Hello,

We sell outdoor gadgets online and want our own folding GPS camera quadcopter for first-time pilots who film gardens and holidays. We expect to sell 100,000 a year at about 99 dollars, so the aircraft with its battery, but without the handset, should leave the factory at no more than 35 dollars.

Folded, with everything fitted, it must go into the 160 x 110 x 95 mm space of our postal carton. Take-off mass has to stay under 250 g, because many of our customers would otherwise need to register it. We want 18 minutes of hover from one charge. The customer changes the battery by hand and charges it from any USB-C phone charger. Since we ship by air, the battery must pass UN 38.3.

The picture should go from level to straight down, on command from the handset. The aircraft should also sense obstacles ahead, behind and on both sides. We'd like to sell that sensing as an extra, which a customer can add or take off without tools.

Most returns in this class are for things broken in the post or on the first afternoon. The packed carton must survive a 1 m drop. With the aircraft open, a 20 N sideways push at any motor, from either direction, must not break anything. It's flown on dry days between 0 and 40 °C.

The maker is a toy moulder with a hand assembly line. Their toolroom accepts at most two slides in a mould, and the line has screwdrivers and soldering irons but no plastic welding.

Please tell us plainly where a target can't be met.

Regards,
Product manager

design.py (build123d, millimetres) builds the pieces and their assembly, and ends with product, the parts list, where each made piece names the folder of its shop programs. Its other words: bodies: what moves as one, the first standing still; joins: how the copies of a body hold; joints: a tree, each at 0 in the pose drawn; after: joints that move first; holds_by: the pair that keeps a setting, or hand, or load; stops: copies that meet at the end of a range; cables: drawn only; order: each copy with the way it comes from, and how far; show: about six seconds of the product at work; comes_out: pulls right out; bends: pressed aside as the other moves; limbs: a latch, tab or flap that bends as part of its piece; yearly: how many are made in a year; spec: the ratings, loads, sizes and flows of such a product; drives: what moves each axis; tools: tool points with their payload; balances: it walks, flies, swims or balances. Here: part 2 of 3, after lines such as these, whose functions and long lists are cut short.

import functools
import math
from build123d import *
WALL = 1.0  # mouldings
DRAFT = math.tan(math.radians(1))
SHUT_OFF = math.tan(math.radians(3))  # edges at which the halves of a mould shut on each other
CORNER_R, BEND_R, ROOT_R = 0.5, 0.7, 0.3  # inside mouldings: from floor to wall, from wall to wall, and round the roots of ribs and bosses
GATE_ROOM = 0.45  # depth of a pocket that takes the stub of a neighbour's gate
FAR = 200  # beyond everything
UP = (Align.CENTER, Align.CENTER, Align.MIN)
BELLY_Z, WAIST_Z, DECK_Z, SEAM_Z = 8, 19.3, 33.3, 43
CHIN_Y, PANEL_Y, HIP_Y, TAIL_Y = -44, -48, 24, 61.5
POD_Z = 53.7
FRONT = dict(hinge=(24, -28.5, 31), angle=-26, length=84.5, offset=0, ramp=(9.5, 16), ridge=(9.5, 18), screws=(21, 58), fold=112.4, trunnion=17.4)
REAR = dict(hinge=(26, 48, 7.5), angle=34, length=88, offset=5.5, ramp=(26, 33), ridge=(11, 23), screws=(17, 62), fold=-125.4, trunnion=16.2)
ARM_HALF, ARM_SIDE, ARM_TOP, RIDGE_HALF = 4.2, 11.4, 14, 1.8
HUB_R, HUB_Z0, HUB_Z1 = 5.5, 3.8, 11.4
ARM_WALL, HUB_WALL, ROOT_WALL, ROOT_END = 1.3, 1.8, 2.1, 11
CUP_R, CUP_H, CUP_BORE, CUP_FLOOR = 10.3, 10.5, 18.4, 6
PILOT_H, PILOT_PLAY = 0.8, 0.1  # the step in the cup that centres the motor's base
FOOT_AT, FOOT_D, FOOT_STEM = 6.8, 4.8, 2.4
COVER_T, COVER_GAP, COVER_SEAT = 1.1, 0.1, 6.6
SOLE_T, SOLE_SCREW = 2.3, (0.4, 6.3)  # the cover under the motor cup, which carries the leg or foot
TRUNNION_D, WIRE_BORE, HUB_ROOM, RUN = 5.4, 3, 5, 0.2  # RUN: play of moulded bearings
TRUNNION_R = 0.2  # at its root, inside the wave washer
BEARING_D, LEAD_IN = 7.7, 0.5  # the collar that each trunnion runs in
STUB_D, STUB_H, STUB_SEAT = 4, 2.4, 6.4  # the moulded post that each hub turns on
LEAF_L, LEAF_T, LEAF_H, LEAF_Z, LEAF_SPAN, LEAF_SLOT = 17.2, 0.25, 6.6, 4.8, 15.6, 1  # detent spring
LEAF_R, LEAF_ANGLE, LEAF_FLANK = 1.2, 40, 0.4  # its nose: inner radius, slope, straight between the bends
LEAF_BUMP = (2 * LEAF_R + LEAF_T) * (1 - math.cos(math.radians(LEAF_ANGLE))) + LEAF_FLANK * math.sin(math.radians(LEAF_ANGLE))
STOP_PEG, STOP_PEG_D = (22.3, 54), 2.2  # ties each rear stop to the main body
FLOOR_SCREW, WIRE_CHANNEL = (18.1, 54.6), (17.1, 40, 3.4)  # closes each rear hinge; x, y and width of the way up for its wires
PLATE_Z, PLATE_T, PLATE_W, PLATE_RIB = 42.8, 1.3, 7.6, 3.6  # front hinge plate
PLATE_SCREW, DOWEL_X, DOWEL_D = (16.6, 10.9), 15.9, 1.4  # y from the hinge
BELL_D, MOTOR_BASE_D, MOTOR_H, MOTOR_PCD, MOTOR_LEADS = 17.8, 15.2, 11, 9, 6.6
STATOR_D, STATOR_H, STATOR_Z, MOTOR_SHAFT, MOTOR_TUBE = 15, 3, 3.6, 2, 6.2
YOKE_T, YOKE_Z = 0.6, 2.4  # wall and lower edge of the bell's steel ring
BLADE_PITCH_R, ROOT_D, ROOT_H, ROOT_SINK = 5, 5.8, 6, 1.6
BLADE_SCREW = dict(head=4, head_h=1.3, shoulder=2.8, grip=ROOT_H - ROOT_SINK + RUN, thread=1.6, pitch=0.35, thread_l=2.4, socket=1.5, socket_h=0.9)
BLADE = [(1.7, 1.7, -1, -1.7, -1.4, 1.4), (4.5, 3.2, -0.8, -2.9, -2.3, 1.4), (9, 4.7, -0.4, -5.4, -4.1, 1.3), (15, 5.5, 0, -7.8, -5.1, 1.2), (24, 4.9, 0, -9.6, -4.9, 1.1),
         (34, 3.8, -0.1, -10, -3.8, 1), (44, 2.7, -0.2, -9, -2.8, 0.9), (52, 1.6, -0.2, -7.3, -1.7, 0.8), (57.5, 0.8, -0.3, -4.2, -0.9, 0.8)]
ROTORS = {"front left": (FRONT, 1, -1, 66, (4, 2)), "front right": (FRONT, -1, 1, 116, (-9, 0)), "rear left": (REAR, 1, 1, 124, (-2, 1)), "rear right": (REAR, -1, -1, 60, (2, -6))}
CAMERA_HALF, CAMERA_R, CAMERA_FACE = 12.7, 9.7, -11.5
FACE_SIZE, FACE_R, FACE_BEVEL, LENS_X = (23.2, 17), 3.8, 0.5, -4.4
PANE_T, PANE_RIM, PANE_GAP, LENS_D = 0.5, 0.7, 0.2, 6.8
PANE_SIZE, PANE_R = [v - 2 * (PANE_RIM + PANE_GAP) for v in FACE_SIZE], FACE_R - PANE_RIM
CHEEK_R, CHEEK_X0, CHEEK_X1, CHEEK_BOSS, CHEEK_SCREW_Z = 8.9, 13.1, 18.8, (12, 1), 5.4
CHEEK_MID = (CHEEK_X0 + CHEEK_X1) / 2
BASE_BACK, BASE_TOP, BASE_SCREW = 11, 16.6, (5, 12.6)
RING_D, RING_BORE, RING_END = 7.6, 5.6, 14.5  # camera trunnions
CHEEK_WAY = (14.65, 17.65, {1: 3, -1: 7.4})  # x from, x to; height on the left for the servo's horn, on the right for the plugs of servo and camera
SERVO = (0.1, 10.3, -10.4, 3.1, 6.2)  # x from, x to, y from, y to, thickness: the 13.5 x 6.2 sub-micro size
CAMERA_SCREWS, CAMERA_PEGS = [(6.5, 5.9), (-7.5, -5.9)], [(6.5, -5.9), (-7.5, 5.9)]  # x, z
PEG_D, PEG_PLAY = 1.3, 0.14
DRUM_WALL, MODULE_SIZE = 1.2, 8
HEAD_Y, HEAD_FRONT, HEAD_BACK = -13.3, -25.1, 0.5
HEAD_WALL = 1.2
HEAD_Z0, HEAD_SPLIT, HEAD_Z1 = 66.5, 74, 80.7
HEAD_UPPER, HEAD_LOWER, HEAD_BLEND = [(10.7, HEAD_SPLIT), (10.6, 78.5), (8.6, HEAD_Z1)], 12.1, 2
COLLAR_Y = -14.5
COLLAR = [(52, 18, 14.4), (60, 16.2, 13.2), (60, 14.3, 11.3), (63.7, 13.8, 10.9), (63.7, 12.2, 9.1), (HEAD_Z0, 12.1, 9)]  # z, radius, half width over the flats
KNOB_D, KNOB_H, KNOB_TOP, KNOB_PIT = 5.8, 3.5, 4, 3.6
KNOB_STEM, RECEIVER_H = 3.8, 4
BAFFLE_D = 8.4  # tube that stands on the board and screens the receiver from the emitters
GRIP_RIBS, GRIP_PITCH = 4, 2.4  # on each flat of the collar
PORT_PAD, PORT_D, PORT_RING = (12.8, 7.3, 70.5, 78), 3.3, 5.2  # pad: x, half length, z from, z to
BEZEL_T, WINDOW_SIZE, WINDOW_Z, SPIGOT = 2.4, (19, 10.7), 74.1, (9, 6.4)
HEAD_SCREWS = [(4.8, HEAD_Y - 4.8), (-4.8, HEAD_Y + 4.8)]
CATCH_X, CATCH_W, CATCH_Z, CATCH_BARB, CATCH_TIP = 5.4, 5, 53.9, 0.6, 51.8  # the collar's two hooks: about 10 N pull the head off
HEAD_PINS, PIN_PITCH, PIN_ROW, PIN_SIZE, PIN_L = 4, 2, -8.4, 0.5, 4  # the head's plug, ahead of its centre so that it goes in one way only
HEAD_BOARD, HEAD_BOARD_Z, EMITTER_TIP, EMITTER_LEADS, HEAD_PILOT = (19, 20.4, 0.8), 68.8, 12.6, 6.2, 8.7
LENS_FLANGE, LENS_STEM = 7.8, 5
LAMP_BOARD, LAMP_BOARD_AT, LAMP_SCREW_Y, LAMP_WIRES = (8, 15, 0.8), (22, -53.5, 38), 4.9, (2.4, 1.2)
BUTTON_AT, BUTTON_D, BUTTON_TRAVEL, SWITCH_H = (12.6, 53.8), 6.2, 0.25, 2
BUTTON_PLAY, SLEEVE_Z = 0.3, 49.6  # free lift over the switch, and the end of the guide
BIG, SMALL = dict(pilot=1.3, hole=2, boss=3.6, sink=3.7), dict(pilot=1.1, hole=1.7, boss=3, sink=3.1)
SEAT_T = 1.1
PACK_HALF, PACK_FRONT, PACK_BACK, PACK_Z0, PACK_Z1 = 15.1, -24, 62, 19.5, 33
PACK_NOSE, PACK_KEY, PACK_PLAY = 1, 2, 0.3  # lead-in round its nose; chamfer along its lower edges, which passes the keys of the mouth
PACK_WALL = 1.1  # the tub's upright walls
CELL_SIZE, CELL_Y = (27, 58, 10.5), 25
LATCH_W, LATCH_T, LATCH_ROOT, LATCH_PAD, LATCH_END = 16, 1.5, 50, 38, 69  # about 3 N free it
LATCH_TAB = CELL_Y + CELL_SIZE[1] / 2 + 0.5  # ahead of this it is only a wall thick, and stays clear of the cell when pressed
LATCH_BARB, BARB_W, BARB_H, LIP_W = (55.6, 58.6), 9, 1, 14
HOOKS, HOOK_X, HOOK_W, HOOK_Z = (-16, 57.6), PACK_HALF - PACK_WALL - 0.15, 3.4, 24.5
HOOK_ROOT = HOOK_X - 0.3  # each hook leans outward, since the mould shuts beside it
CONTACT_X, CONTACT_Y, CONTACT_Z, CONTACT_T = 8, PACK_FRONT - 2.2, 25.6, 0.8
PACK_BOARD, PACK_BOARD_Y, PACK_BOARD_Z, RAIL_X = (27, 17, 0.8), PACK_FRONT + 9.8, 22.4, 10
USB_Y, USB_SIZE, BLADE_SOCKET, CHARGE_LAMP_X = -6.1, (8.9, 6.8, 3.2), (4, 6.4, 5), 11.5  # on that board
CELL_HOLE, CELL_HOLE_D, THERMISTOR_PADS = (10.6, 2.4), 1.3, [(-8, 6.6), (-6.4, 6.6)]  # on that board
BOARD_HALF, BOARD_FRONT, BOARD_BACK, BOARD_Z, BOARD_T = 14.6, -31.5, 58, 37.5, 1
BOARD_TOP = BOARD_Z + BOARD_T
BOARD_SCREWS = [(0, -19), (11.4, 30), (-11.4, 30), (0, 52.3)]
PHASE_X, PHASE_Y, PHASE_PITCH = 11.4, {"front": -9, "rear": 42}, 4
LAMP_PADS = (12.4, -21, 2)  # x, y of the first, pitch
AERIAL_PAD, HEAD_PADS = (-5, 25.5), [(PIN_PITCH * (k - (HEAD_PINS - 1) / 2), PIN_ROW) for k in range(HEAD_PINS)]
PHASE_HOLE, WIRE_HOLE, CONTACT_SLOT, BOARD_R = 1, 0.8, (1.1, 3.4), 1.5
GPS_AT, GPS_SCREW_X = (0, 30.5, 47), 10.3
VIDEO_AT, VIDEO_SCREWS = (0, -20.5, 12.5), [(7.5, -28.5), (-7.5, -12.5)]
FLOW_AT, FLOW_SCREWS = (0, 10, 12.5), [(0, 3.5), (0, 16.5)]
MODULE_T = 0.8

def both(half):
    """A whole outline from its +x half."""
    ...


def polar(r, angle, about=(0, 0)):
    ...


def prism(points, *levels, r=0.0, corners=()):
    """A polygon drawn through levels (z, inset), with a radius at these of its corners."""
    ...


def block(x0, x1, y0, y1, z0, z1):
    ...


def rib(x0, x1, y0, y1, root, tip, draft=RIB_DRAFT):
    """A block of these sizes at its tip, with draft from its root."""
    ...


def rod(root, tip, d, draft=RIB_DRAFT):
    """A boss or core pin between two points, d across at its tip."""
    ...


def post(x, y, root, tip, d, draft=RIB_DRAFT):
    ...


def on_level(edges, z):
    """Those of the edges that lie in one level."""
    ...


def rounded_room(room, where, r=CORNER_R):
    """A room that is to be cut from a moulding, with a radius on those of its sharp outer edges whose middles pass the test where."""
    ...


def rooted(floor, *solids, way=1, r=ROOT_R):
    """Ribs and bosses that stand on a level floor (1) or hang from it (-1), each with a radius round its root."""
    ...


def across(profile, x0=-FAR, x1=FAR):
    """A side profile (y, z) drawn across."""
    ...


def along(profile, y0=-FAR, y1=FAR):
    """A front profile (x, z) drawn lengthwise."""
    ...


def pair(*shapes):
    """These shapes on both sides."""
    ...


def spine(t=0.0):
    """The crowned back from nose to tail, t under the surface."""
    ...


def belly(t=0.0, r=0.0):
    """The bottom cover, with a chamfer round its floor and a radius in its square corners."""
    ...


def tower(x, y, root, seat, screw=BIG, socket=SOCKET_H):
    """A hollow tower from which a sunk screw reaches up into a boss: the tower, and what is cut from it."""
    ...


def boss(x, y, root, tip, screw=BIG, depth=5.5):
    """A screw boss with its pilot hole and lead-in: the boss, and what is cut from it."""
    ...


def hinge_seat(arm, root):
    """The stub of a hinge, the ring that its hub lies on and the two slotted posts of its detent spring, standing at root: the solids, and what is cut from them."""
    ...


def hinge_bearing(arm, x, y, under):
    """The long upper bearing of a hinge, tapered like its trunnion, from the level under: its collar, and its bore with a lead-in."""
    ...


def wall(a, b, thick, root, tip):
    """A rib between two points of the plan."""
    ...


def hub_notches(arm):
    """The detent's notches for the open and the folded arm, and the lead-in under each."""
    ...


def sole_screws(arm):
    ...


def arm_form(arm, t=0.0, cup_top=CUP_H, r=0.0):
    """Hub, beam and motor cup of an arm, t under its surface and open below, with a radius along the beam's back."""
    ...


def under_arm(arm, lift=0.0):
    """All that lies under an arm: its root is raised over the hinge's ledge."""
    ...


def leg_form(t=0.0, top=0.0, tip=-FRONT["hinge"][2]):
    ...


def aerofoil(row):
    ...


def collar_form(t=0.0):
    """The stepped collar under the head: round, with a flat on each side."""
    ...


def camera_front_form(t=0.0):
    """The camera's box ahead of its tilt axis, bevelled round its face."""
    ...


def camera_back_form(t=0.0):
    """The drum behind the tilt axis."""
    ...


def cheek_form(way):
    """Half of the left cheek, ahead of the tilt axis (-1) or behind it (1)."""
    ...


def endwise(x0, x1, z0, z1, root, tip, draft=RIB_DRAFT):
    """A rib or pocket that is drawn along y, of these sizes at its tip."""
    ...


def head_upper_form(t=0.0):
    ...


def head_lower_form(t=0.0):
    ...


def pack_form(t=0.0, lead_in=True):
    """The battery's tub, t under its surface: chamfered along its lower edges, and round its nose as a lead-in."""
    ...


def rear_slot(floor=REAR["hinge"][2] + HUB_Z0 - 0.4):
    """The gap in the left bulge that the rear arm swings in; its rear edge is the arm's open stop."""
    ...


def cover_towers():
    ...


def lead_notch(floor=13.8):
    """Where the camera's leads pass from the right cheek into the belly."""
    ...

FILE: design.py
def battery_key():
    """A wedge in the left lower corner of the battery's mouth: a pack that is upside down meets it at once."""
    x, z, size = PACK_HALF + 0.2, PACK_Z0, PACK_KEY
    wedge = along([(x - size - 0.1, BELLY_Z), (x + 1, BELLY_Z), (x + 1, z + size - 0.4), (x - 0.3, z + size - 0.4), (x - size - 0.1, z - 0.2)])
    return wedge & rib(x - size, x - 0.1, TAIL_Y - 2.2, TAIL_Y - 0.1, BELLY_Z + 0.5, z + size).cut(block(0, FAR, 0, FAR, 0, WAIST_Z).cut(belly(WALL / 2)))


def make_bottom_cover():
    root, floor = BELLY_Z + 0.5, BELLY_Z + WALL
    seats, ring, seat_holes = hinge_seat(REAR, root)
    bosses = cover_towers() + [boss(x, y, root, VIDEO_AT[2], SMALL, 3.7) for x, y in VIDEO_SCREWS + FLOW_SCREWS] + [boss(x, y, root, WAIST_Z, SMALL, 6) for x, y in both([FLOOR_SCREW])]
    x, y, _ = REAR["hinge"]
    buttress = rib(21.2, x, 52, 59, root, WAIST_Z).cut(post(x, y, WAIST_Z + 1, BELLY_Z, 2 * HUB_R + 0.4))  # behind the arm's open stop
    ties = [rib(-19.5, 19.5, tie - 0.55, tie + 0.55, root, BELLY_Z + 3.5) for tie in (28, 44)]  # they tie the rear hinges together
    room = belly(WALL, BEND_R)
    room = room.fillet(CORNER_R, on_level(room.edges(), floor))
    with BuildPart() as cover:
        add(belly())
        add(room, mode=Mode.SUBTRACT)
        add(pair(*(s & belly(WALL / 2) for s in (buttress, *rooted(floor, post(x, y, root, BELLY_Z + 2, 17)))), post(*STOP_PEG, WAIST_Z - 1, WAIST_Z + WALL, STOP_PEG_D)))
        add([*pair(rear_slot()), lead_notch()], mode=Mode.SUBTRACT)
        add(pair(*(s & belly(WALL / 2) for s in (*seats, ring)), battery_key(), *rooted(floor, rib(RAIL_X - 0.45, RAIL_X + 0.45, -7, 58, root, PACK_Z0))))
        add([s & belly(WALL / 2) for s in rooted(floor, *ties)])
        add(rooted(floor, *(b for b, _ in bosses)))
        add([*pair(*seat_holes), *(h for _, holes in bosses for h in holes)], mode=Mode.SUBTRACT)
        with BuildSketch(Plane.XY.offset(BELLY_Z)):  # flow camera, and the cooling inlet under the video module
            with Locations(FLOW_AT[:2]):
                Circle(2.7)
            with Locations(VIDEO_AT[:2]), GridLocations(2.6, 0, 4, 1):
                SlotOverall(16, 1.2, rotation=90)
        extrude(amount=WALL, mode=Mode.SUBTRACT)
    return cover.part


def make_hinge_plate():
    """Carries the upper bearings of both front hinges on two dowels and four screws, and keeps their detent springs in."""
    x, (u, v), half = FRONT["hinge"][0], PLATE_SCREW, PLATE_W / 2
    collar, bore = hinge_bearing(FRONT, x, 0, 0)
    wing = [(u - 5, half), (u - 1.9, v + 1.9), (u + 1.9, v + 1.9), (u + 1.9, v - 3), (x + 2, half - 0.6)]
    with BuildPart() as plate:
        with BuildSketch():
            Polygon(*both([*((a, -b) for a, b in wing), *wing[::-1]]), align=None)
            with GridLocations(2 * x, 0, 2, 1):
                Circle(BEARING_D / 2 + 0.1)
        extrude(amount=PLATE_T)
        add(rooted(PLATE_T, *(rib(-x, x, s * (half - 1.6), s * (half - 0.4), PLATE_T / 2, PLATE_T + PLATE_RIB) for s in (1, -1))))
        add(pair(collar, *rooted(PLATE_T, *(wall((x - 1.5, s * 2.4), (u - 0.3, s * (v - 2.2)), 1.1, PLATE_T / 2, PLATE_T + 2.4) for s in (1, -1)))))
        add(pair(*bore), mode=Mode.SUBTRACT)
        with GridLocations(2 * u, 2 * v, 2, 2):
            Hole(SMALL["hole"] / 2)
        with GridLocations(2 * DOWEL_X, 0, 2, 1):
            Hole(DOWEL_D / 2 + 0.04)
    return plate.part


def leaf_line():
    """Half of the detent spring's middle line, from its nose outward: the ends of two arcs and two straights."""
    r, sin, cos = LEAF_R + LEAF_T / 2, math.sin(math.radians(LEAF_ANGLE)), math.cos(math.radians(LEAF_ANGLE))
    return [(LEAF_BUMP, 0), (LEAF_BUMP - r * (1 - cos), r * sin), (r * (1 - cos), r * sin + LEAF_FLANK * cos), (0, 2 * r * sin + LEAF_FLANK * cos), (0, LEAF_L / 2)]


def make_detent_spring():
    """A steel leaf that is seated at both ends and clicks into the notches of a hub."""
    nose, a, b, c, end = leaf_line()
    with BuildPart() as leaf:
        with BuildSketch():
            for way in (1, -1):
                with BuildLine():
                    RadiusArc(nose, a, -LEAF_R - LEAF_T / 2)
                    Line(a, b)
                    RadiusArc(b, c, LEAF_R + LEAF_T / 2)
                    Line(c, end)
                    offset(amount=LEAF_T / 2, side=Side.LEFT if way > 0 else Side.RIGHT)
                make_face()
            mirror(about=Plane.XZ)
        extrude(amount=LEAF_H)
    return leaf.part


def make_power_button():
    """A skirt guides it in its sleeve, two ears keep it in, and a blade reaches down to the switch."""
    top, ears = POD_Z + 0.3, SLEEVE_Z - BUTTON_PLAY
    with BuildPart() as button:
        add(post(0, 0, ears - WALL, top, BUTTON_D))
        fillet(button.edges().group_by(Axis.Z)[-1], 0.4)
        add(block(-1, 1, -BUTTON_D / 2 - 1.2, BUTTON_D / 2 + 1.2, ears - WALL, ears))
        add(post(0, 0, ears - 2 * WALL, top - 1.3, BUTTON_D - 2 * WALL), mode=Mode.SUBTRACT)
        add([rib(-BUTTON_D / 2 + 0.5, BUTTON_D / 2 - 0.5, -0.8, 0.8, top - 1, ears - WALL), rib(-1.5, 1.5, -0.7, 0.7, ears - WALL, BOARD_TOP + SWITCH_H)])
    return button.part


def make_lamp_lens():
    with BuildPart() as lens:
        with BuildSketch(Plane.XZ):
            with BuildLine():
                r = LENS_FLANGE / 2
                Polyline((r - 1.2, 1.05), (r, 1.05), (r, 0), (LENS_STEM / 2, 0), (LENS_STEM / 2, -0.7), (LENS_STEM / 2 - 0.3, -1), (0, -1), (0, 1.7))
                RadiusArc((0, 1.7), (r - 1.2, 1.05), 5.9)
            make_face()
        revolve(axis=Axis.Z)
    return lens.part


# ---- Arms

def arm_room(arm, t, r=0.0):
    """The channel inside an arm, t under its surface and with a radius in its corners; it passes under the floor of the motor cup."""
    beam, hub, cup = arm_form(arm, t, CUP_FLOOR - t, r)
    cup = cup.fillet(r, on_level(cup.edges(), CUP_FLOOR - t)) if r else cup
    return beam.cut(post(arm["length"], arm["offset"], CUP_FLOOR - t, 20, CUP_BORE + 2 * t + 0.1, 0)).fuse(hub, cup)


def root_lining(arm):
    """Thickens hub and beam over the cover, where the arm bears on its stop."""
    ledge, over_bearing = HUB_Z0 + COVER_T + COVER_GAP, HUB_Z0 + STUB_H + 0.3
    beam, hub, _ = arm_form(arm, ARM_WALL / 2)
    beam &= along([(0, ledge), (ROOT_END - 0.5, ledge), (ROOT_END + 1, ARM_TOP), (0, ARM_TOP)])
    lining = beam.cut(arm_form(arm, ARM_WALL)[1]).fuse(hub & block(-FAR, FAR, -FAR, FAR, over_bearing, FAR))
    return lining.cut(arm_form(arm, ROOT_WALL)[0], post(0, 0, 0, HUB_Z1 - ARM_WALL, HUB_ROOM))


def arm_body(arm):
    length, offset, top = arm["length"], arm["offset"], arm["trunnion"]
    beam, hub, cup = arm_form(arm)
    bosses = [boss(x, offset, 12.1 if x < arm["ridge"][1] else 13.3, COVER_SEAT, SMALL, 4.2) for x in arm["screws"]]
    bosses += [boss(x, y, CUP_FLOOR - 0.5, SOLE_T, SMALL, 4) for x, y in sole_screws(arm)]
    notches, lead_ins = hub_notches(arm)
    bell_room = post(length, offset, 20, CUP_FLOOR + PILOT_H, CUP_BORE)
    with BuildPart() as part:
        add([beam, hub, cup, *rooted(HUB_Z1, post(0, 0, HUB_Z1 - 0.5, top, TRUNNION_D), r=TRUNNION_R)])
        chamfer(part.edges().filter_by(GeomType.CIRCLE).filter_by_position(Axis.Z, top - 0.01, top + 0.01), 0.4)
        add([arm_room(arm, ARM_WALL, ARM_WALL / 2), bell_room.fillet(CORNER_R, on_level(bell_room.edges(), CUP_FLOOR + PILOT_H)), post(length, offset, CUP_H, CUP_FLOOR, MOTOR_BASE_D + PILOT_PLAY)], mode=Mode.SUBTRACT)
        add([under_arm(arm), *notches, *lead_ins], mode=Mode.SUBTRACT)
        add(rib(length, length + CUP_R - ARM_WALL + GATE_ROOM, offset - 1.2, offset + 1.2, -1, COVER_T + 0.3), mode=Mode.SUBTRACT)  # for the stub of the cover's gate
        add([root_lining(arm), *(b for b, _ in bosses)])
        add([post(*polar(8.6, a, (length, offset)), CUP_FLOOR - 0.5, SOLE_T, 2) for a in (45, -45, 140, -140)])  # they take the landing load from the sole
        add([post(0, 0, 20, HUB_Z1 - 2, WIRE_BORE), *(h for _, holes in bosses for h in holes)], mode=Mode.SUBTRACT)
        with BuildSketch(Plane.XY.offset(CUP_FLOOR + PILOT_H)):  # the motor's face: 3 x M1.6 on a circle of 9, its shaft's clip and its leads
            with Locations((length, offset)):
                Circle(2.3)
                with PolarLocations(MOTOR_PCD / 2, 3):
                    Circle(0.9)
                with Locations((-MOTOR_LEADS - 0.2, 0)):
                    RectangleRounded(2.6, 3.8, 0.6)
        extrude(amount=-ARM_WALL - PILOT_H, mode=Mode.SUBTRACT)
    return part.part


@functools.cache
def make_front_arm_left():
    return arm_body(FRONT)


@functools.cache
def make_rear_arm_left():
    return arm_body(REAR)


def other_hand(part, about=Plane.YZ):
    with BuildPart() as mirrored:
        mirror(part, about=about)
    return mirrored.part


def make_front_arm_right():
    return other_hand(make_front_arm_left())


def make_rear_arm_right():
    return other_hand(make_rear_arm_left())


def cover_strip(arm):
    """The strip that closes an arm from below, with the hinge's lower bearing at one end and the sole at the other."""
    half, length, offset = ARM_HALF - ARM_WALL - COVER_GAP - DRAFT * (HUB_Z0 + COVER_T), arm["length"], arm["offset"]
    crank = [(0, 0), (9, offset)] if offset else [(0, 0)]
    middle, sole = [*crank, (length, offset)], CUP_R - ARM_WALL - COVER_GAP
    with BuildPart() as strip:
        with BuildSketch():
            Polygon(*((x, y - half) for x, y in middle), *((x, y + half) for x, y in middle[::-1]), align=None)
            Circle(HUB_R - HUB_WALL)
        extrude(amount=HUB_Z0 + COVER_T)
        add(under_arm(arm, COVER_T), mode=Mode.INTERSECT)
        add(under_arm(arm), mode=Mode.SUBTRACT)
        add([post(0, 0, HUB_Z0 + 0.5, HUB_Z0 + STUB_H + 0.1, STUB_D + 2.6), post(length, offset, 0, SOLE_T, 2 * sole, 0)])
        add(block(length - CUP_R, length - 3, offset - half, offset + half, COVER_T, SOLE_T), mode=Mode.SUBTRACT)  # way for the motor's leads
        add([post(0, 0, HUB_Z0, HUB_Z0 + 3, STUB_D + RUN, 0), post(0, 0, HUB_Z0 - 0.1, HUB_Z0 + 0.3, STUB_D + RUN - 0.1, 0.9)], mode=Mode.SUBTRACT)
        for x in arm["screws"]:
            body, bores = tower(x, offset, (HUB_Z0 if x < arm["ramp"][0] else 0) + 0.5, COVER_SEAT, SMALL, 0)
            add(body)
            add(bores, mode=Mode.SUBTRACT)
        add([bore for x, y in sole_screws(arm) for bore in tower(x, y, 0.5, SOLE_T, SMALL, 0)[1]], mode=Mode.SUBTRACT)
    return strip.part


def make_front_arm_cover():
    with BuildPart() as cover:
        add([cover_strip(FRONT), leg_form()])
        fillet(cover.edges().group_by(Axis.Z)[0], 0.6)
        add(leg_form(WALL, SOLE_T + 0.5, -FRONT["hinge"][2] + 3), mode=Mode.SUBTRACT)
    return cover.part


@functools.cache
def make_rear_arm_cover_left():
    with BuildPart() as cover:
        add(cover_strip(REAR))
        with Locations((REAR["length"] + FOOT_AT, REAR["offset"], 0)):
            Hole(FOOT_STEM / 2)
    return cover.part


def make_rear_arm_cover_right():
    return other_hand(make_rear_arm_cover_left())


def make_foot():
    with BuildPart() as foot:
        Cone(FOOT_D / 2 - 0.6, FOOT_D / 2, REAR["hinge"][2], align=(Align.CENTER, Align.CENTER, Align.MAX))
        fillet(foot.edges().group_by(Axis.Z)[0], 0.7)
        Cylinder(FOOT_STEM / 2, SOLE_T, align=UP)
        with Locations((0, 0, SOLE_T)):  # barb
            Cone(FOOT_STEM / 2 + 0.4, FOOT_STEM / 2 - 0.3, 1.3, align=UP)
    return foot.part


# ---- Propellers

@functools.cache
def make_blade_a():
    """For the rotors that turn anticlockwise."""
    with BuildPart() as blade:
        with BuildSketch(Plane.XZ):
            Polygon((0, 0), (ROOT_D / 2 - 0.08, 0), (ROOT_D / 2, ROOT_H - 1.3), (ROOT_D / 2, ROOT_H), (0, ROOT_H), align=None)
        revolve(axis=Axis.Z)
        add(Solid.make_loft([aerofoil(row) for row in BLADE]))
        with Locations((0, 0, ROOT_H)):
            CounterBoreHole((BLADE_SCREW["shoulder"] + RUN) / 2, BLADE_SCREW["head"] / 2 + 0.15, ROOT_SINK)
    return blade.part


def make_blade_b():
    return other_hand(make_blade_a(), Plane.XZ)


def make_blade_screw():
    """Class 8.8. Its shoulder seats on the bell and leaves the blade its end play; 450 N of preload keep that seat shut against the blade's pull at 12,000 rpm."""
    s = BLADE_SCREW
    with BuildPart() as screw:
        with BuildSketch(Plane.XZ):
            Polygon((0, -s["thread_l"]), (s["thread"] / 2 - 0.2, -s["thread_l"]), (s["thread"] / 2, 0.2 - s["thread_l"]), (s["thread"] / 2, 0), (s["shoulder"] / 2, 0), (s["shoulder"] / 2, s["grip"]),
                    (s["head"] / 2, s["grip"]), (s["head"] / 2, s["grip"] + s["head_h"] - 0.3), (s["head"] / 2 - 0.3, s["grip"] + s["head_h"]), (0, s["grip"] + s["head_h"]), align=None)
        revolve(axis=Axis.Z)
        with BuildSketch(Plane.XY.offset(s["grip"] + s["head_h"])):
            RegularPolygon(s["socket"] / 2, 6, major_radius=False)
        extrude(amount=-s["socket_h"], mode=Mode.SUBTRACT)
    return screw.part


# ---- Camera

def cheek_hollows(way, side=1):
    """What opens to the split of a cheek, drawn on the left: the trunnion's bearing, the room for the servo's horn (side 1) or the leads (-1), and the holes for screw and peg."""
    x, z, (x0, x1, heights) = CHEEK_MID, CHEEK_SCREW_Z, CHEEK_WAY
    bearing = rod((CHEEK_X0 - 1, 0, 0), (RING_END + 0.25, 0, 0), RING_D + RUN, 0)
    if way < 0:
        return [bearing, endwise(x0, x1, -2.7, 2.7, 1, -7), rod((x, 1, z), (x, -2, z), SMALL["hole"], 0), rod((x, 1, -z), (x, -4.8, -z), 2.05)]
    half = heights[side] / 2
    horn = [endwise(x0 - 0.12, x1 + 0.12, -2.7, 2.7, -1, 2.9)] if side > 0 else []
    return [bearing, *horn, endwise(x0 + 0.05, x1 - 0.05, -half, half, -0.5, BASE_BACK + 0.1), rod((x, 0, z), (x, 4.5, z), SMALL["pilot"], 0)]


def base_hollows():
    return [*cheek_hollows(1), *(h.mirror(Plane.YZ) for h in cheek_hollows(1, -1))]


def make_camera_base():
    """The rear halves of both cheeks on a plate that is screwed to the chin. Each cheek is split across its bearing."""
    holes = [rod((BASE_SCREW[0], 8, BASE_SCREW[1]), (BASE_SCREW[0], y, BASE_SCREW[1]), BIG[size], 0) for y, size in ((12, "hole"), (BASE_BACK - WALL, "sink"))]
    cores = [rod((CHEEK_MID, BASE_BACK + 1, 0.9 * z), (CHEEK_MID, y, 0.9 * z), 3.2) for z, y in ((CHEEK_SCREW_Z, 4.5), (-CHEEK_SCREW_Z, 1.3))]
    cores += [endwise(-CHEEK_MID - 1.5, -CHEEK_MID + 1.5, s * 4.9, s * 6.4, BASE_BACK + 1, y) for s, y in ((1, 5.7), (-1, 1.3))]
    with BuildPart() as base:
        with BuildSketch(Plane.XZ.offset(-BASE_BACK)):
            with Locations((0, (BASE_TOP - 7.6) / 2)):
                RectangleRounded(2 * CHEEK_X0 - 1.2, BASE_TOP + 7.6, 0.5)
            Rectangle(2 * CHEEK_X0 + 2, 15.2)
        extrude(amount=WALL)
        with BuildSketch(Plane.XZ.offset(-BASE_BACK)):  # twice as thick over the drum, where a knock bends it
            with Locations((0, (BASE_TOP + 5.2) / 2)):
                RectangleRounded(2 * CHEEK_X0 - 1.2, BASE_TOP - 5.2, 0.5)
            with Locations((0, 6.4)):
                Rectangle(2 * CHEEK_X0 + 2, 2.4)
        extrude(amount=2 * WALL)
        add(pair(cheek_form(1), rod((CHEEK_MID, 0.5, -CHEEK_SCREW_Z), (CHEEK_MID, -1.8, -CHEEK_SCREW_Z), 1.7, 0.08)))
        add([*pair(*holes), *cores, *base_hollows()], mode=Mode.SUBTRACT)
    return base.part


@functools.cache
def make_cheek_cap_left():
    x, z = CHEEK_MID, CHEEK_SCREW_Z
    with BuildPart() as cap:
        add(cheek_form(-1))
        add([*cheek_hollows(-1), rod((x, -10, z), (x, -2, z), SMALL["sink"])], mode=Mode.SUBTRACT)
    return cap.part


def make_cheek_cap_right():
    return other_hand(make_cheek_cap_left())


def trunnions(way):
    """Half of each trunnion ring, and the bore through both."""
    rings = pair(rod((CAMERA_HALF - 0.8, 0, 0), (RING_END, 0, 0), RING_D, 0) & block(0, FAR, 0, way * FAR, -FAR, FAR))
    return rings, pair(rod((CAMERA_HALF - 2, 0, 0), (RING_END + 1, 0, 0), RING_BORE, 0))


def make_camera_front():
    rings, bores = trunnions(-1)
    root, posts, half = CAMERA_FACE + PANE_T + WALL / 2, CAMERA_SCREWS + CAMERA_PEGS, MODULE_SIZE / 2
    with BuildPart() as front:
        add(camera_front_form())
        add(camera_front_form(WALL), mode=Mode.SUBTRACT)
        add([*rings, *(rod((x, root, z), (x, 0, z), SMALL["boss"] + 0.2) for x, z in posts)])
        add([endwise(x - 0.5, x + 0.5, z, math.copysign(CAMERA_R, z), root, -0.5) & camera_front_form(WALL / 2) for x, z in posts])  # ties from the bosses to the wall
        add([endwise(LENS_X - half + 0.5, LENS_X + half - 0.5, s * (half + 0.1), s * (half + 1.2), root, -3.2) for s in (1, -1)])  # they keep the camera module level
        add([*bores, *(rod((x, 0, z), (x, -7, z), SMALL["pilot"] if (x, z) in CAMERA_SCREWS else PEG_D, 0) for x, z in posts)], mode=Mode.SUBTRACT)
        with BuildSketch(Plane.XZ.offset(-CAMERA_FACE)):
            RectangleRounded(*(v + 2 * PANE_GAP for v in PANE_SIZE), PANE_R)
        extrude(amount=-PANE_T, mode=Mode.SUBTRACT)
        with BuildSketch(Plane.XZ.offset(-CAMERA_FACE)):  # the lens, and a window that holds the servo's tail
            with Locations((LENS_X, 0)):
                Circle(LENS_D / 2 - 0.1)
            with Locations(((SERVO[0] + SERVO[1]) / 2, 0)):
                Rectangle(SERVO[1] - SERVO[0] + RUN, SERVO[4] + RUN)
        extrude(amount=-PANE_T - WALL, mode=Mode.SUBTRACT)
    return front.part


def make_camera_back():
    """Two pegs on one diagonal keep the halves of the trunnions in line, and two screws on the other close them."""
    rings, bores = trunnions(1)
    with BuildPart() as back:
        add(camera_back_form())
        add(camera_back_form(DRUM_WALL), mode=Mode.SUBTRACT)
        inside = camera_back_form(WALL / 2)
        add([*rings, *(rod((x, 12, z), (x, 0, z), d) & inside for spots, d in ((CAMERA_SCREWS, SMALL["sink"] + 2.1), (CAMERA_PEGS, 2.2)) for x, z in spots)])
        add([peg for x, z in CAMERA_PEGS for peg in (rod((x, 0, z), (x, -1.6, z), PEG_D - PEG_PLAY, 0), rod((x, -1.6, z), (x, -2, z), PEG_D - PEG_PLAY - 0.3, 0.375))])
        add([rod((LENS_X + 1.4, 12, s * 3), (LENS_X + 1.4, -2, s * 3), 1.5) & inside.fuse(block(-9, 0, -2, 1, -5, 5)) for s in (1, -1)])  # they back the camera module
        add(endwise(2, 3.1, -2, 2, 9.2, SERVO[3]))
        add([*bores, *(h for x, z in CAMERA_SCREWS for h in (rod((x, 12, z), (x, SEAT_T, z), SMALL["sink"]), rod((x, 2, z), (x, -1, z), SMALL["hole"], 0)))], mode=Mode.SUBTRACT)
    return back.part


def make_camera_pane():
    with BuildPart() as pane:
        with BuildSketch():
            RectangleRounded(*PANE_SIZE, PANE_R)
            with Locations((LENS_X, 0)):
                Circle(LENS_D / 2, mode=Mode.SUBTRACT)
        extrude(amount=PANE_T)
    return pane.part

# ---- Obstacle head

def catch_window():
    """Over the barb of the collar's left hook, where the mould reaches down to it and shuts all round."""
    top, foot = HEAD_Z0 + 1, CATCH_Z - CATCH_BARB
    room = along([(CATCH_X, foot), (CATCH_X + 1.5, foot), (CATCH_X + 1.5 + SHUT_OFF * (top - foot), top), (CATCH_X - SHUT_OFF * (top - CATCH_Z), top), (CATCH_X, CATCH_Z)])
    return room & rib(0, FAR, HEAD_Y - CATCH_W / 2 - 0.05, HEAD_Y + CATCH_W / 2 + 0.05, top, foot, SHUT_OFF)


def plug_slot():
    """Guides the head's plug through its floor and the collar."""
    half = HEAD_PINS * PIN_PITCH / 2 + 0.1
    return block(-half, half, HEAD_Y + PIN_ROW - PIN_PITCH / 2 - 0.1, HEAD_Y + PIN_ROW + PIN_PITCH / 2 + 0.1, HEAD_Z0 - 2, HEAD_Z0 + 2)


def make_head_collar():
    """It comes off with the head: two hooks, ramped both ways, click under the top shell and lead the plug into its socket."""
    (low, _, wide), (high, _, narrow) = COLLAR[:2]
    grip = along([(narrow - 0.5, low), (wide + 0.5, low), (narrow + 0.6, high - 1.2), (narrow - 0.5, high - 0.2)])
    rows = [COLLAR_Y + GRIP_PITCH * (k - (GRIP_RIBS - 1) / 2) for k in range(GRIP_RIBS)]
    x, root = CATCH_X, HEAD_Z0 - 0.5
    hook = along([(x - 1.85, root), (x - 1.05, CATCH_TIP), (x - 0.3, CATCH_TIP), (x + CATCH_BARB, CATCH_Z - CATCH_BARB), (x, CATCH_Z), (x, root)])
    with BuildPart() as collar:
        add([collar_form(), *pair(*(grip & rib(0, FAR, y - 0.5, y + 0.5, low, high) for y in rows))])
        add([collar_form(WALL), spine(-0.02), *pair(catch_window())], mode=Mode.SUBTRACT)
        add(pair((hook & rib(0, FAR, HEAD_Y - CATCH_W / 2, HEAD_Y + CATCH_W / 2, root, CATCH_TIP)).cut(catch_window() & block(0, FAR, -FAR, FAR, CATCH_Z, FAR))))
        add(post(0, HEAD_Y, root, HEAD_Z0 + WALL, HEAD_PILOT, 0.03))
        add(plug_slot(), mode=Mode.SUBTRACT)
        with BuildSketch(Plane.XY.offset(HEAD_Z0 - WALL)):
            with Locations((0, HEAD_Y)):
                Circle(HEAD_PILOT / 2 - WALL)
            with Locations(*HEAD_SCREWS):
                Circle(BIG["hole"] / 2)
        extrude(amount=3, mode=Mode.SUBTRACT)
    return collar.part


def head_ports():
    """Round ports to both sides and the rear, and the seat of the bezel's spigot; all lie on the split."""
    z, x = HEAD_SPLIT, PORT_PAD[0]
    return [*pair(rod((8, HEAD_Y, z), (x + 1, HEAD_Y, z), PORT_D, 0), rod((x - 0.5, HEAD_Y, z), (x + 1, HEAD_Y, z), PORT_RING, 0)), rod((0, HEAD_BACK - 2, z), (0, HEAD_BACK + 1, z), PORT_D, 0),
            along(both([(SPIGOT[0] / 2 + 0.1, z - SPIGOT[1] / 2 - 0.1), (SPIGOT[0] / 2 + 0.28, z), (SPIGOT[0] / 2 + 0.1, z + SPIGOT[1] / 2 + 0.1)]), HEAD_FRONT - 1, HEAD_FRONT + 2)]


def head_lower_room(t):
    """A ledge along each side carries the narrower upper half."""
    half = HEAD_UPPER[0][0] + 0.45 - t
    return head_lower_form(t) & rib(-half, half, -FAR, FAR, HEAD_SPLIT + 1, HEAD_Z0)


def make_head_lower():
    x, half, bottom, _ = PORT_PAD
    with BuildPart() as lower:
        add([head_lower_form(), prism([(-x, HEAD_Y - half), (x, HEAD_Y - half), (x, HEAD_Y + half), (-x, HEAD_Y + half)], (bottom, 0.9), (bottom + 1, 0.1), (HEAD_SPLIT, 0))])
        split(bisect_by=Plane.XY.offset(HEAD_SPLIT), keep=Keep.BOTTOM)
        add([head_lower_room(HEAD_WALL), *head_ports(), plug_slot()], mode=Mode.SUBTRACT)
        add([post(x, y, HEAD_Z0 + 0.5, HEAD_BOARD_Z, BIG["boss"] + 0.3) for x, y in HEAD_SCREWS])
        with BuildSketch(Plane.XY.offset(HEAD_Z0)):
            with Locations((0, HEAD_Y)):
                Circle(HEAD_PILOT / 2 + 0.1)
            with Locations(*HEAD_SCREWS):
                Circle(BIG["hole"] / 2)
        extrude(amount=3, mode=Mode.SUBTRACT)
    return lower.part


def make_head_upper():
    board = HEAD_BOARD_Z + HEAD_BOARD[2]
    bosses = [boss(x, y, HEAD_Z1 - 0.5, board, depth=8) for x, y in HEAD_SCREWS]
    with BuildPart() as upper:
        add(head_upper_form())
        split(bisect_by=Plane.XY.offset(HEAD_SPLIT), keep=Keep.TOP)
        add([head_upper_form(HEAD_WALL), *head_ports()], mode=Mode.SUBTRACT)
        ties = rib(-6.5, 6.5, -1.3, 1.3, HEAD_Z1 - 0.5, board + 1).moved(Location((0, HEAD_Y, 0), (0, 0, -45)))
        add([post(0, HEAD_Y, HEAD_Z1 - 0.5, board, BAFFLE_D + 2.2), ties, *(b for b, _ in bosses)])
        add([post(0, HEAD_Y, board - 1, HEAD_Z1 - HEAD_WALL, BAFFLE_D), *(h for _, holes in bosses for h in holes)], mode=Mode.SUBTRACT)
        with Locations((0, HEAD_Y, HEAD_Z1)):
            Hole(KNOB_STEM / 2 + 0.06, 2)
    return upper.part


def window_gate_room():
    """A pocket under the bezel's lower rim, open to its back, for the stub of the window's gate."""
    edge = WINDOW_Z - HEAD_SPLIT - WINDOW_SIZE[1] / 2
    return rib(-1.7, 1.7, edge - GATE_ROOM, edge + 0.3, 0, BEZEL_T - HEAD_WALL / 2, SHUT_OFF)


def make_head_bezel():
    """Lies in XY with its back on z = 0; y is the height over the head's split."""
    high, low = HEAD_Z1 - HEAD_SPLIT, HEAD_SPLIT - HEAD_Z0
    with BuildPart() as bezel:
        with BuildSketch() as outline:
            Polygon(*both([(HEAD_LOWER, -low), (HEAD_LOWER, 0.4), (HEAD_UPPER[0][0], 0.8), (HEAD_UPPER[0][0], high)]), align=None)
            fillet(outline.vertices().group_by(Axis.Y)[0], 4)
            fillet(outline.vertices().group_by(Axis.Y)[-1], 2.8)
        extrude(amount=BEZEL_T)
        with BuildSketch():
            Rectangle(*SPIGOT)
        extrude(amount=-HEAD_WALL)
        with BuildSketch(Plane.XY.offset(BEZEL_T)):
            with Locations((0, WINDOW_Z - HEAD_SPLIT)):
                RectangleRounded(*WINDOW_SIZE, 1.7)
        extrude(amount=-HEAD_WALL, mode=Mode.SUBTRACT)
        add(window_gate_room(), mode=Mode.SUBTRACT)
        Hole(2.2)
    return bezel.part


def make_head_window():
    """Black to the eye and clear to infrared, with a lens over the front emitter."""
    t = HEAD_WALL
    with BuildPart() as window:
        with BuildSketch():
            RectangleRounded(WINDOW_SIZE[0] - 0.2, WINDOW_SIZE[1] - 0.2, 1.6)
        extrude(amount=t)
        with BuildSketch(Plane.XZ):
            with BuildLine():
                Polyline((2.1, t + 0.05), (2.4, t + 0.35), (2.8, t + 0.35), (3.1, t), (3.1, 0.5), (0, 0.5), (0, t + 0.7))
                RadiusArc((0, t + 0.7), (2.1, t + 0.05), 3.8)
            make_face()
        revolve(axis=Axis.Z)
    return window.part


def make_head_knob():
    """A solid light guide, black to the eye: the 45 degree pit in its top mirrors level echoes from all round down its stem, onto the receiver."""
    r, foot = KNOB_D / 2, HEAD_BOARD_Z + HEAD_BOARD[2] + RECEIVER_H + 0.4 - HEAD_Z1
    with BuildPart() as knob:
        with BuildSketch(Plane.XZ):
            with BuildLine():
                Polyline((r - 0.03, 1), (r, 0), (KNOB_STEM / 2, 0), (KNOB_STEM / 2 - 0.1, foot), (0, foot), (0, KNOB_H - KNOB_PIT / 2), (KNOB_PIT / 2, KNOB_H), (KNOB_TOP / 2, KNOB_H))
                RadiusArc((KNOB_TOP / 2, KNOB_H), (r - 0.03, 1), 5)
            make_face()
        revolve(axis=Axis.Z)
    return knob.part


# ---- Battery

def hook_windows(top=HOOK_Z + 1):
    """Slots up the tub's sides, whose upper edges the lid's hooks catch under."""
    return pair(*(rib(HOOK_X - 0.2, PACK_HALF + 2, y - HOOK_W / 2 - 0.2, y + HOOK_W / 2 + 0.2, PACK_Z0 - 1, top, SHUT_OFF) for y in HOOKS))


def latch_notch(floor=PACK_Z1 - LATCH_T - 1.6):
    """Its floor stops the latch before it is overbent."""
    return rib(-LATCH_W / 2 - 0.4, LATCH_W / 2 + 0.4, PACK_BACK - 2, PACK_BACK + 2, PACK_Z1, floor, SHUT_OFF)


def nose_step():
    """The tub's front wall is lower, and the lid's edge deeper, so that the lid's lead-in keeps a full wall."""
    z = PACK_Z1 - WALL
    return block(-FAR, FAR, PACK_FRONT - 1, PACK_FRONT + 1.7, z - 0.7, z + 1)


def pack_ports():
    """The openings in the tub's front for the USB-C socket (8.9 x 3.2) and the two charge lamps, and a funnel for each contact blade."""
    board = PACK_BOARD_Z + PACK_BOARD[2]
    with BuildPart() as ports:
        with BuildSketch(Plane.XZ.offset(-PACK_FRONT)):
            with Locations((0, board + USB_SIZE[2] / 2)):
                SlotOverall(USB_SIZE[0] + 0.4, USB_SIZE[2] + 0.4)
            with Locations(*both([(CONTACT_X, CONTACT_Z)])):
                Rectangle(1.4, 4.2)
            with Locations(*both([(CHARGE_LAMP_X, board + 0.5)])):
                Circle(0.6)
        extrude(amount=-PACK_WALL - 0.2)
        add(pair(endwise(CONTACT_X - 0.7, CONTACT_X + 0.7, CONTACT_Z - 2.1, CONTACT_Z + 2.1, PACK_FRONT, PACK_FRONT + 0.7, 1)))
    return ports.solids()


def make_battery_tub():
    floor = PACK_Z0 + WALL
    with BuildPart() as tub:
        add(pack_form())
        add([rounded_room(pack_form(WALL, lead_in=False), lambda p: p.Z < PACK_Z1 - WALL), latch_notch(), nose_step(), *hook_windows()], mode=Mode.SUBTRACT)
        with BuildSketch(Plane.XY.offset(PACK_Z0)):  # finger lip, with a ridge under its end and two gussets
            with Locations((0, (PACK_BACK - 2 + LATCH_END) / 2)):
                RectangleRounded(LIP_W, LATCH_END - PACK_BACK + 2, 1.5)
        extrude(amount=WALL)
        add(rib(-LIP_W / 2 + 1.8, LIP_W / 2 - 1.8, LATCH_END - 1.2, LATCH_END - 0.5, PACK_Z0, PACK_Z0 - 0.9, 0.3))
        gusset = across([(PACK_BACK - 0.6, floor - 0.5), (LATCH_END - 1.5, floor - 0.5), (LATCH_END - 1.5, floor + 0.3), (PACK_BACK - 0.6, floor + 4.5)])
        add(pair(gusset & endwise(LIP_W / 2 - 2.6, LIP_W / 2 - 1.6, 0, FAR, PACK_BACK - 1, LATCH_END)))
        add([*pair(rib(2.2, 3.2, PACK_FRONT + 0.9, PACK_BOARD_Y - 3, floor - 0.3, PACK_BOARD_Z) & pack_form(WALL / 2)), rib(6, 11, PACK_BOARD_Y + 5, PACK_BOARD_Y + 6, floor - 0.3, PACK_BOARD_Z)])  # the board's seat
        add(pack_ports(), mode=Mode.SUBTRACT)
    return tub.part


def make_battery_lid():
    z, under, inner = PACK_Z1 - WALL, PACK_Z1 - LATCH_T, HOOK_X
    outline = both([(PACK_HALF - PACK_NOSE, PACK_FRONT), (PACK_HALF, PACK_FRONT + PACK_NOSE), (PACK_HALF, PACK_BACK)])
    with BuildPart() as lid:
        with BuildSketch(Plane.XY.offset(z)):
            Polygon(*outline, align=None)
            with Locations((0, LATCH_ROOT)):
                Rectangle(LATCH_W + 2.2, 30, align=(Align.CENTER, Align.MIN), mode=Mode.SUBTRACT)
                Rectangle(LATCH_W, LATCH_END - LATCH_ROOT, align=(Align.CENTER, Align.MIN))
            with Locations(*((s * (HOOK_ROOT + 1), y) for s in (1, -1) for y in HOOKS)):
                Rectangle(2, HOOK_W + 1.2, mode=Mode.SUBTRACT)
        extrude(amount=WALL)
        add(prism(outline, (z - 1, 0), (z, 0)) & nose_step() & block(-FAR, FAR, -FAR, PACK_FRONT + 1.6, 0, FAR))
        add(across([(PACK_FRONT - 1, PACK_Z1 - 1.1), (PACK_FRONT + 1.2, PACK_Z1), (PACK_FRONT - 1, PACK_Z1)]), mode=Mode.SUBTRACT)  # lead-in
        add(across([(LATCH_PAD, z), (LATCH_PAD + 2, under), (LATCH_ROOT - 1, under), (LATCH_ROOT, z)], 0.2 - inner, inner - 0.2))  # the latch's root and its tab are thicker
        add(across([(LATCH_TAB, z), (LATCH_TAB + 1.5, under), (LATCH_END, under), (LATCH_END, z)], -LATCH_W / 2, LATCH_W / 2))
        add(across([(LATCH_BARB[0], PACK_Z1), (LATCH_BARB[1], PACK_Z1), (LATCH_BARB[1], PACK_Z1 + BARB_H), (LATCH_BARB[1] - 0.9, PACK_Z1 + BARB_H)], -BARB_W / 2, BARB_W / 2))
        for y in (LATCH_END - 0.6 - 1.5 * k for k in range(4)):  # thumb ribs
            add(across([(y - 0.5, PACK_Z1), (y + 0.5, PACK_Z1), (y + 0.15, PACK_Z1 + 0.4), (y - 0.15, PACK_Z1 + 0.4)], -LATCH_W / 2, LATCH_W / 2))
        hook = [(HOOK_ROOT - 1.15, z), (inner - 0.95, HOOK_Z - 0.6), (inner - 0.1, HOOK_Z - 0.6), (inner + 0.5, HOOK_Z + 0.7), (inner + 0.5, HOOK_Z + 1), (inner + 0.08, HOOK_Z + 1), (HOOK_ROOT, z)]
        add(pair(*(along(hook) & rib(0, FAR, y - HOOK_W / 2, y + HOOK_W / 2, z, HOOK_Z - 1) for y in HOOKS)))
        add(rib(-6, 6, PACK_FRONT + PACK_WALL + 0.1, PACK_FRONT + PACK_WALL + WALL + 0.1, z, z - 1.5))
        behind_board = PACK_BOARD_Y + PACK_BOARD[1] / 2 + 0.15
        add(rib(-5, 5, behind_board, behind_board + WALL, z, PACK_BOARD_Z - 0.5))  # takes the push of the plugs, and keeps the cell off the board
        add(pair(rib(10, 11, CELL_Y + CELL_SIZE[1] / 2 + 0.3, PACK_BACK - 2, z, z - 4)))  # the cell's rear stops
    return lid.part


def contact_outline():
    """A battery contact in the flat: x along the craft from its tail, y up from the board's underside."""
    low, high = CONTACT_Z - BOARD_Z - 1.6, CONTACT_Z - BOARD_Z + 1.6
    return [(-2, low, 0.5), (9, low, 1.2), (9, high, 1.2), (2, high, 0.5), (2, 0, 0), (1.3, 0, 0), (1.3, 1.8, 0.4), (-1.3, 1.8, 0.4), (-1.3, 0, 0), (-2, 0, 0)]


def make_battery_contact():
    with BuildPart() as contact:
        with BuildSketch() as flat:
            Polygon(*((x, y) for x, y, _ in contact_outline()), align=None)
            for x, y, r in contact_outline():
                if r:
                    fillet(flat.vertices().sort_by_distance((x, y, 0))[0], r)
        extrude(amount=CONTACT_T)
    return contact.part


# ---- Boards, bare

def phase_pad(name, k):
    return ROTORS[name][1] * PHASE_X, PHASE_Y[name.split()[0]] + (k - 1) * PHASE_PITCH


def lamp_pads(side):
    """Plus, then minus."""
    x, y, pitch = LAMP_PADS
    return [(side * x, y), (side * x, y + pitch)][::side]


def emitter_pads(angle):
    """Both lead holes of the emitter that looks that way, about the head's centre."""
    return [polar(1.27, angle + turn, polar(EMITTER_LEADS, angle)) for turn in (90, -90)]


def make_main_board():
    with BuildPart() as board:
        with BuildSketch():
            with Locations((0, (BOARD_FRONT + BOARD_BACK) / 2)):
                RectangleRounded(2 * BOARD_HALF, BOARD_BACK - BOARD_FRONT, BOARD_R)
            with Locations(*BOARD_SCREWS):
                Circle(SMALL["hole"] / 2, mode=Mode.SUBTRACT)
            with Locations(*(phase_pad(name, k) for name in ROTORS for k in range(3))):
                Circle(PHASE_HOLE / 2, mode=Mode.SUBTRACT)
            with Locations(*lamp_pads(1), *lamp_pads(-1), AERIAL_PAD):
                Circle(WIRE_HOLE / 2, mode=Mode.SUBTRACT)
            with Locations((CONTACT_X, CONTACT_Y), (-CONTACT_X, CONTACT_Y)):
                SlotOverall(*CONTACT_SLOT[::-1], rotation=90, mode=Mode.SUBTRACT)
        extrude(amount=BOARD_T)
    return board.part


def make_head_board():
    with BuildPart() as board:
        with BuildSketch():
            RectangleRounded(*HEAD_BOARD[:2], BOARD_R)
            with Locations(*((x, y - HEAD_Y) for x, y in HEAD_SCREWS)):
                Circle(BIG["hole"] / 2, mode=Mode.SUBTRACT)
            with Locations(*HEAD_PADS, *(p for a in (0, 90, 180, 270) for p in emitter_pads(a))):
                Circle(WIRE_HOLE / 2, mode=Mode.SUBTRACT)
        extrude(amount=HEAD_BOARD[2])
    return board.part


def make_battery_board():
    with BuildPart() as board:
        with BuildSketch():
            RectangleRounded(*PACK_BOARD[:2], 0.5)
            with Locations(*both([CELL_HOLE])):
                Circle(CELL_HOLE_D / 2, mode=Mode.SUBTRACT)
            with Locations(*THERMISTOR_PADS):
                Circle(WIRE_HOLE / 2, mode=Mode.SUBTRACT)
        extrude(amount=PACK_BOARD[2])
    return board.part


def lamp_outline():
    w, l = LAMP_BOARD[0] / 2, LAMP_BOARD[1] / 2
    return both([(w - 1.8, -l), (w, 1.8 - l), (w, l)])


def make_lamp_board():
    with BuildPart() as board:
        with BuildSketch():
            Polygon(*lamp_outline(), align=None)
            with Locations((0, LAMP_SCREW_Y)):
                Circle(SMALL["hole"] / 2, mode=Mode.SUBTRACT)
            with Locations(*both([LAMP_WIRES])):
                Circle(WIRE_HOLE / 2, mode=Mode.SUBTRACT)
        extrude(amount=LAMP_BOARD[2])
    return board.part


# ---- Bought parts

def turned(*profile):
    with BuildPart() as part:
        with BuildSketch(Plane.XZ):
            Polygon(*profile, align=None)
        revolve(axis=Axis.Z)
    return part.part


def pan_screw(d, length, head, high, point):
    with BuildPart() as screw:
        add(turned((0, -length), (point[0] / 2, -length), (d / 2, point[1] - length), (d / 2, 0), (head / 2, 0), (head / 2, 0.5 * high), (0.33 * head, high), (0, high)))
        with BuildSketch(Plane.XY.offset(high)):
            Rectangle(0.5 * head, 0.35)
            Rectangle(0.35, 0.5 * head)
        extrude(amount=-0.5 * high, mode=Mode.SUBTRACT)
    return screw.part


def make_small_screw():
    return pan_screw(1.4, 4, 2.7, 1.16, (0.3, 1.12))


def make_cheek_screw():
    return pan_screw(1.4, 6, 2.7, 1.16, (0.3, 1.12))


def make_body_screw():
    return pan_screw(1.7, 5, 3.2, 1.41, (0.3, 1.36))


def make_long_screw():
    return pan_screw(1.7, 8, 3.2, 1.41, (0.3, 1.36))


def make_motor_screw():
    return pan_screw(1.6, 3, 3.2, 1.3, (1.2, 0.19))


def make_motor_base():
    r = MOTOR_TUBE / 2
    with BuildPart() as base:
        add(turned((2.5, 0), (MOTOR_BASE_D / 2, 0), (MOTOR_BASE_D / 2, 1), (6.2, 2.2), (r + 0.5, 2.2), (r + 0.5, STATOR_Z), (r, STATOR_Z), (r, 7.6), (2.5, 7.6), (2.5, 5.6), (2, 5.6), (2, 2), (2.5, 2)))
        with PolarLocations(MOTOR_PCD / 2, 3):
            Cylinder(0.8, 2.2, align=UP, mode=Mode.SUBTRACT)
        with Locations((-MOTOR_LEADS - 0.5, 0)):
            Box(3, 3.8, 2.2, align=UP, mode=Mode.SUBTRACT)
    return base.part


def make_motor_stator():
    """Nine teeth, 15 x 3."""
    with BuildPart() as stator:
        with BuildSketch(Plane.XY.offset(STATOR_Z)):
            Circle(STATOR_D / 2)
            Circle(STATOR_D / 2 - 0.6, mode=Mode.SUBTRACT)
            with PolarLocations(STATOR_D / 2, 9):
                Rectangle(2, 1.2, mode=Mode.SUBTRACT)
            with PolarLocations(5.3, 9, start_angle=20):
                Rectangle(3.6, 1.3)
            Circle(3.9)
            Circle(MOTOR_TUBE / 2, mode=Mode.SUBTRACT)
        extrude(amount=STATOR_H)
    return stator.part


def make_motor_winding():
    with BuildPart() as winding:
        for k in range(9):
            with BuildSketch(Plane.YZ.rotated((0, 0, 20 + 40 * k)).offset(4.2)):
                with Locations((0, STATOR_Z + STATOR_H / 2)):
                    RectangleRounded(2.9, STATOR_H + 2, 1)
                    Rectangle(1.3, STATOR_H, mode=Mode.SUBTRACT)
            extrude(amount=2.5)
        add(turned((5.9, 2.4), (6.5, 2.4), (6.5, 2.9), (5.9, 2.9)))
    return winding.part


def make_motor_bearing():
    return turned((1.01, 0), (2.5, 0), (2.5, 2), (1.01, 2))


def make_motor_yoke():
    """The bell's side: a bright plated steel ring that closes the flux behind the magnets."""
    r = BELL_D / 2
    return turned((r - YOKE_T, YOKE_Z), (r, YOKE_Z), (r, MOTOR_H - 0.4), (r - 0.4, MOTOR_H), (r - YOKE_T, MOTOR_H))


def make_motor_bell():
    """The aluminium cap in the top of the yoke."""
    r = BELL_D / 2
    with BuildPart() as bell:
        add(turned((1, 7.7), (1.5, 7.7), (2, 8.2), (r - YOKE_T, 8.2), (r - YOKE_T, MOTOR_H), (1, MOTOR_H)))
        with BuildSketch(Plane.XY.offset(8)) as windows:
            Circle(r - 1.2)
            Rectangle(BELL_D, ROOT_D - 0.6, mode=Mode.SUBTRACT)
            Rectangle(2, BELL_D, mode=Mode.SUBTRACT)
            fillet(windows.vertices(), 0.7)
        extrude(amount=4, mode=Mode.SUBTRACT)
        with Locations((BLADE_PITCH_R, 0, MOTOR_H), (-BLADE_PITCH_R, 0, MOTOR_H)):
            Hole(BLADE_SCREW["thread"] / 2, 3)
    return bell.part


def make_motor_magnets():
    """Twelve poles on a film of adhesive."""
    with BuildPart() as magnets:
        with BuildSketch(Plane.XY.offset(STATOR_Z - 0.5)):
            Circle(BELL_D / 2 - YOKE_T)
            Circle(STATOR_D / 2 + 0.2, mode=Mode.SUBTRACT)
            with PolarLocations(STATOR_D / 2 + 0.3, 12):
                Rectangle(0.8, 0.7, mode=Mode.SUBTRACT)
        extrude(amount=STATOR_H + 1)
    return magnets.part


def make_motor_shaft():
    r = MOTOR_SHAFT / 2
    return turned((0, -0.9), (r, -0.9), (r, -0.45), (0.75, -0.45), (0.75, -0.05), (r, -0.05), (r, MOTOR_H), (0, MOTOR_H))


def make_motor_clip():
    return turned((0.75, -0.45), (1.9, -0.45), (1.9, -0.05), (0.75, -0.05))


def make_servo_case():
    x0, x1, y0, y1, thick = SERVO
    with BuildPart() as case:
        add([block(x0, x1, y0, y1, -thick / 2, thick / 2), rod((x1, 0, 0), (RING_END - 0.3, 0, 0), RING_BORE - 0.2, 0)])
        add(rod((x1 - 2, 0, 0), (RING_END, 0, 0), 3.04, 0), mode=Mode.SUBTRACT)
    return case.part


def make_servo_output():
    """The splined shaft with its horn, which lies in a slot of the left cheek."""
    x0, x1 = CHEEK_MID - 1, CHEEK_MID + 1
    with BuildPart() as output:
        add([rod((SERVO[1] - 1.9, 0, 0), (x1, 0, 0), 3, 0), rod((x0, 0, 0), (x1, 0, 0), 4.8, 0), block(x0, x1, 0, 8, -1.5, 1.5)])
    return output.part


def make_camera_module():
    face, half = CAMERA_FACE + PANE_T + WALL, MODULE_SIZE / 2
    with BuildPart() as module:
        add([block(LENS_X - 4.2, LENS_X + 4.2, -3, -2, -4.2, 4.2), block(LENS_X - half, LENS_X + half, face, -3, -half, half), rod((LENS_X, face, 0), (LENS_X, CAMERA_FACE + 0.3, 0), LENS_D - 0.4, 0)])
        add(rod((LENS_X, CAMERA_FACE, 0), (LENS_X, CAMERA_FACE + 1, 0), 5.2, 0), mode=Mode.SUBTRACT)
    return module.part


def make_camera_lens():
    with BuildPart() as lens:
        with BuildSketch(Plane.XZ):
            with BuildLine():
                Polyline((2.6, 0.3), (2.6, 0), (0, 0), (0, 1))
                RadiusArc((0, 1), (2.6, 0.3), 5.2)
            make_face()
        revolve(axis=Axis.Z)
    return lens.part


def module_board(size, holes, *parts):
    with BuildPart() as module:
        with BuildSketch():
            RectangleRounded(*size, 1)
            if holes:
                with Locations(*holes):
                    Circle(SMALL["hole"] / 2, mode=Mode.SUBTRACT)
        extrude(amount=MODULE_T)
        add(list(parts))
    return module.part


def make_gps_module():
    return module_board((25, 17), both([(GPS_SCREW_X, 0)]), block(-6, 6, -5, 5, -1.6, 0), block(-4, 4, -8.5, -5.5, -2.9, 0))


def make_gps_patch():
    with BuildPart() as patch:
        with BuildSketch(Plane.XY.offset(MODULE_T)):
            RectangleRounded(15, 15, 1.5)
        extrude(amount=4)
    return patch.part


def make_video_module():
    t = MODULE_T
    return module_board((20, 22), [(x, y - VIDEO_AT[1]) for x, y in VIDEO_SCREWS], block(-4, 5, -5, 5, t, t + 1.8), block(-10, -6, -5, 2, t, t + 3), block(-3, 3, -11, -7.5, t, t + 3), block(-3, 3, 7.5, 11, t, t + 3), post(7.5, 7, t, t + 1.5, 2, 0))


def make_flow_camera():
    return module_board((11, 18), [(x, y - FLOW_AT[1]) for x, y in FLOW_SCREWS], block(-3.3, 3.3, -3.3, 3.3, -2.5, 0), post(0, 0, -2.5, -4.2, 5, 0), block(-3, 3, -3, 1, MODULE_T, MODULE_T + 3))


def make_cell():
    with BuildPart() as cell:
        Box(*CELL_SIZE, align=UP)
        fillet(cell.edges().filter_by(Axis.Y), 2)
    return cell.part


def make_charging_socket():
    """USB-C, with its mouth toward -y."""
    w, length, h = USB_SIZE
    with BuildPart() as socket:
        with BuildSketch(Plane.XZ.offset(length / 2)):
            with Locations((0, h / 2)):
                SlotOverall(w, h)
        extrude(amount=-length)
        with BuildSketch(Plane.XZ.offset(length / 2)):
            with Locations((0, h / 2)):
                SlotOverall(8.3, 2.6)
                Rectangle(6.7, 0.7, mode=Mode.SUBTRACT)
        extrude(amount=-6.2, mode=Mode.SUBTRACT)
    return socket.part


def make_blade_socket():
    """Its mouth is flared."""
    (w, length, h), z = BLADE_SOCKET, CONTACT_Z - PACK_BOARD_Z - PACK_BOARD[2]
    with BuildPart() as socket:
        Box(w, length, h, align=(Align.CENTER, Align.MIN, Align.MIN))
        with BuildSketch(Plane.XY.offset(z)):
            Polygon(*both([(CONTACT_T / 2 + 0.6, 0), (CONTACT_T / 2, 1.2), (CONTACT_T / 2, length - 0.4)]), align=None)
        extrude(amount=1.9, both=True, mode=Mode.SUBTRACT)
    return socket.part


def make_thermistor():
    with BuildPart() as bead:
        Box(1.6, 1.2, 3, align=(Align.CENTER, Align.MAX, Align.MIN))
        fillet(bead.edges().filter_by(Axis.Y), 0.5)
    return bead.part
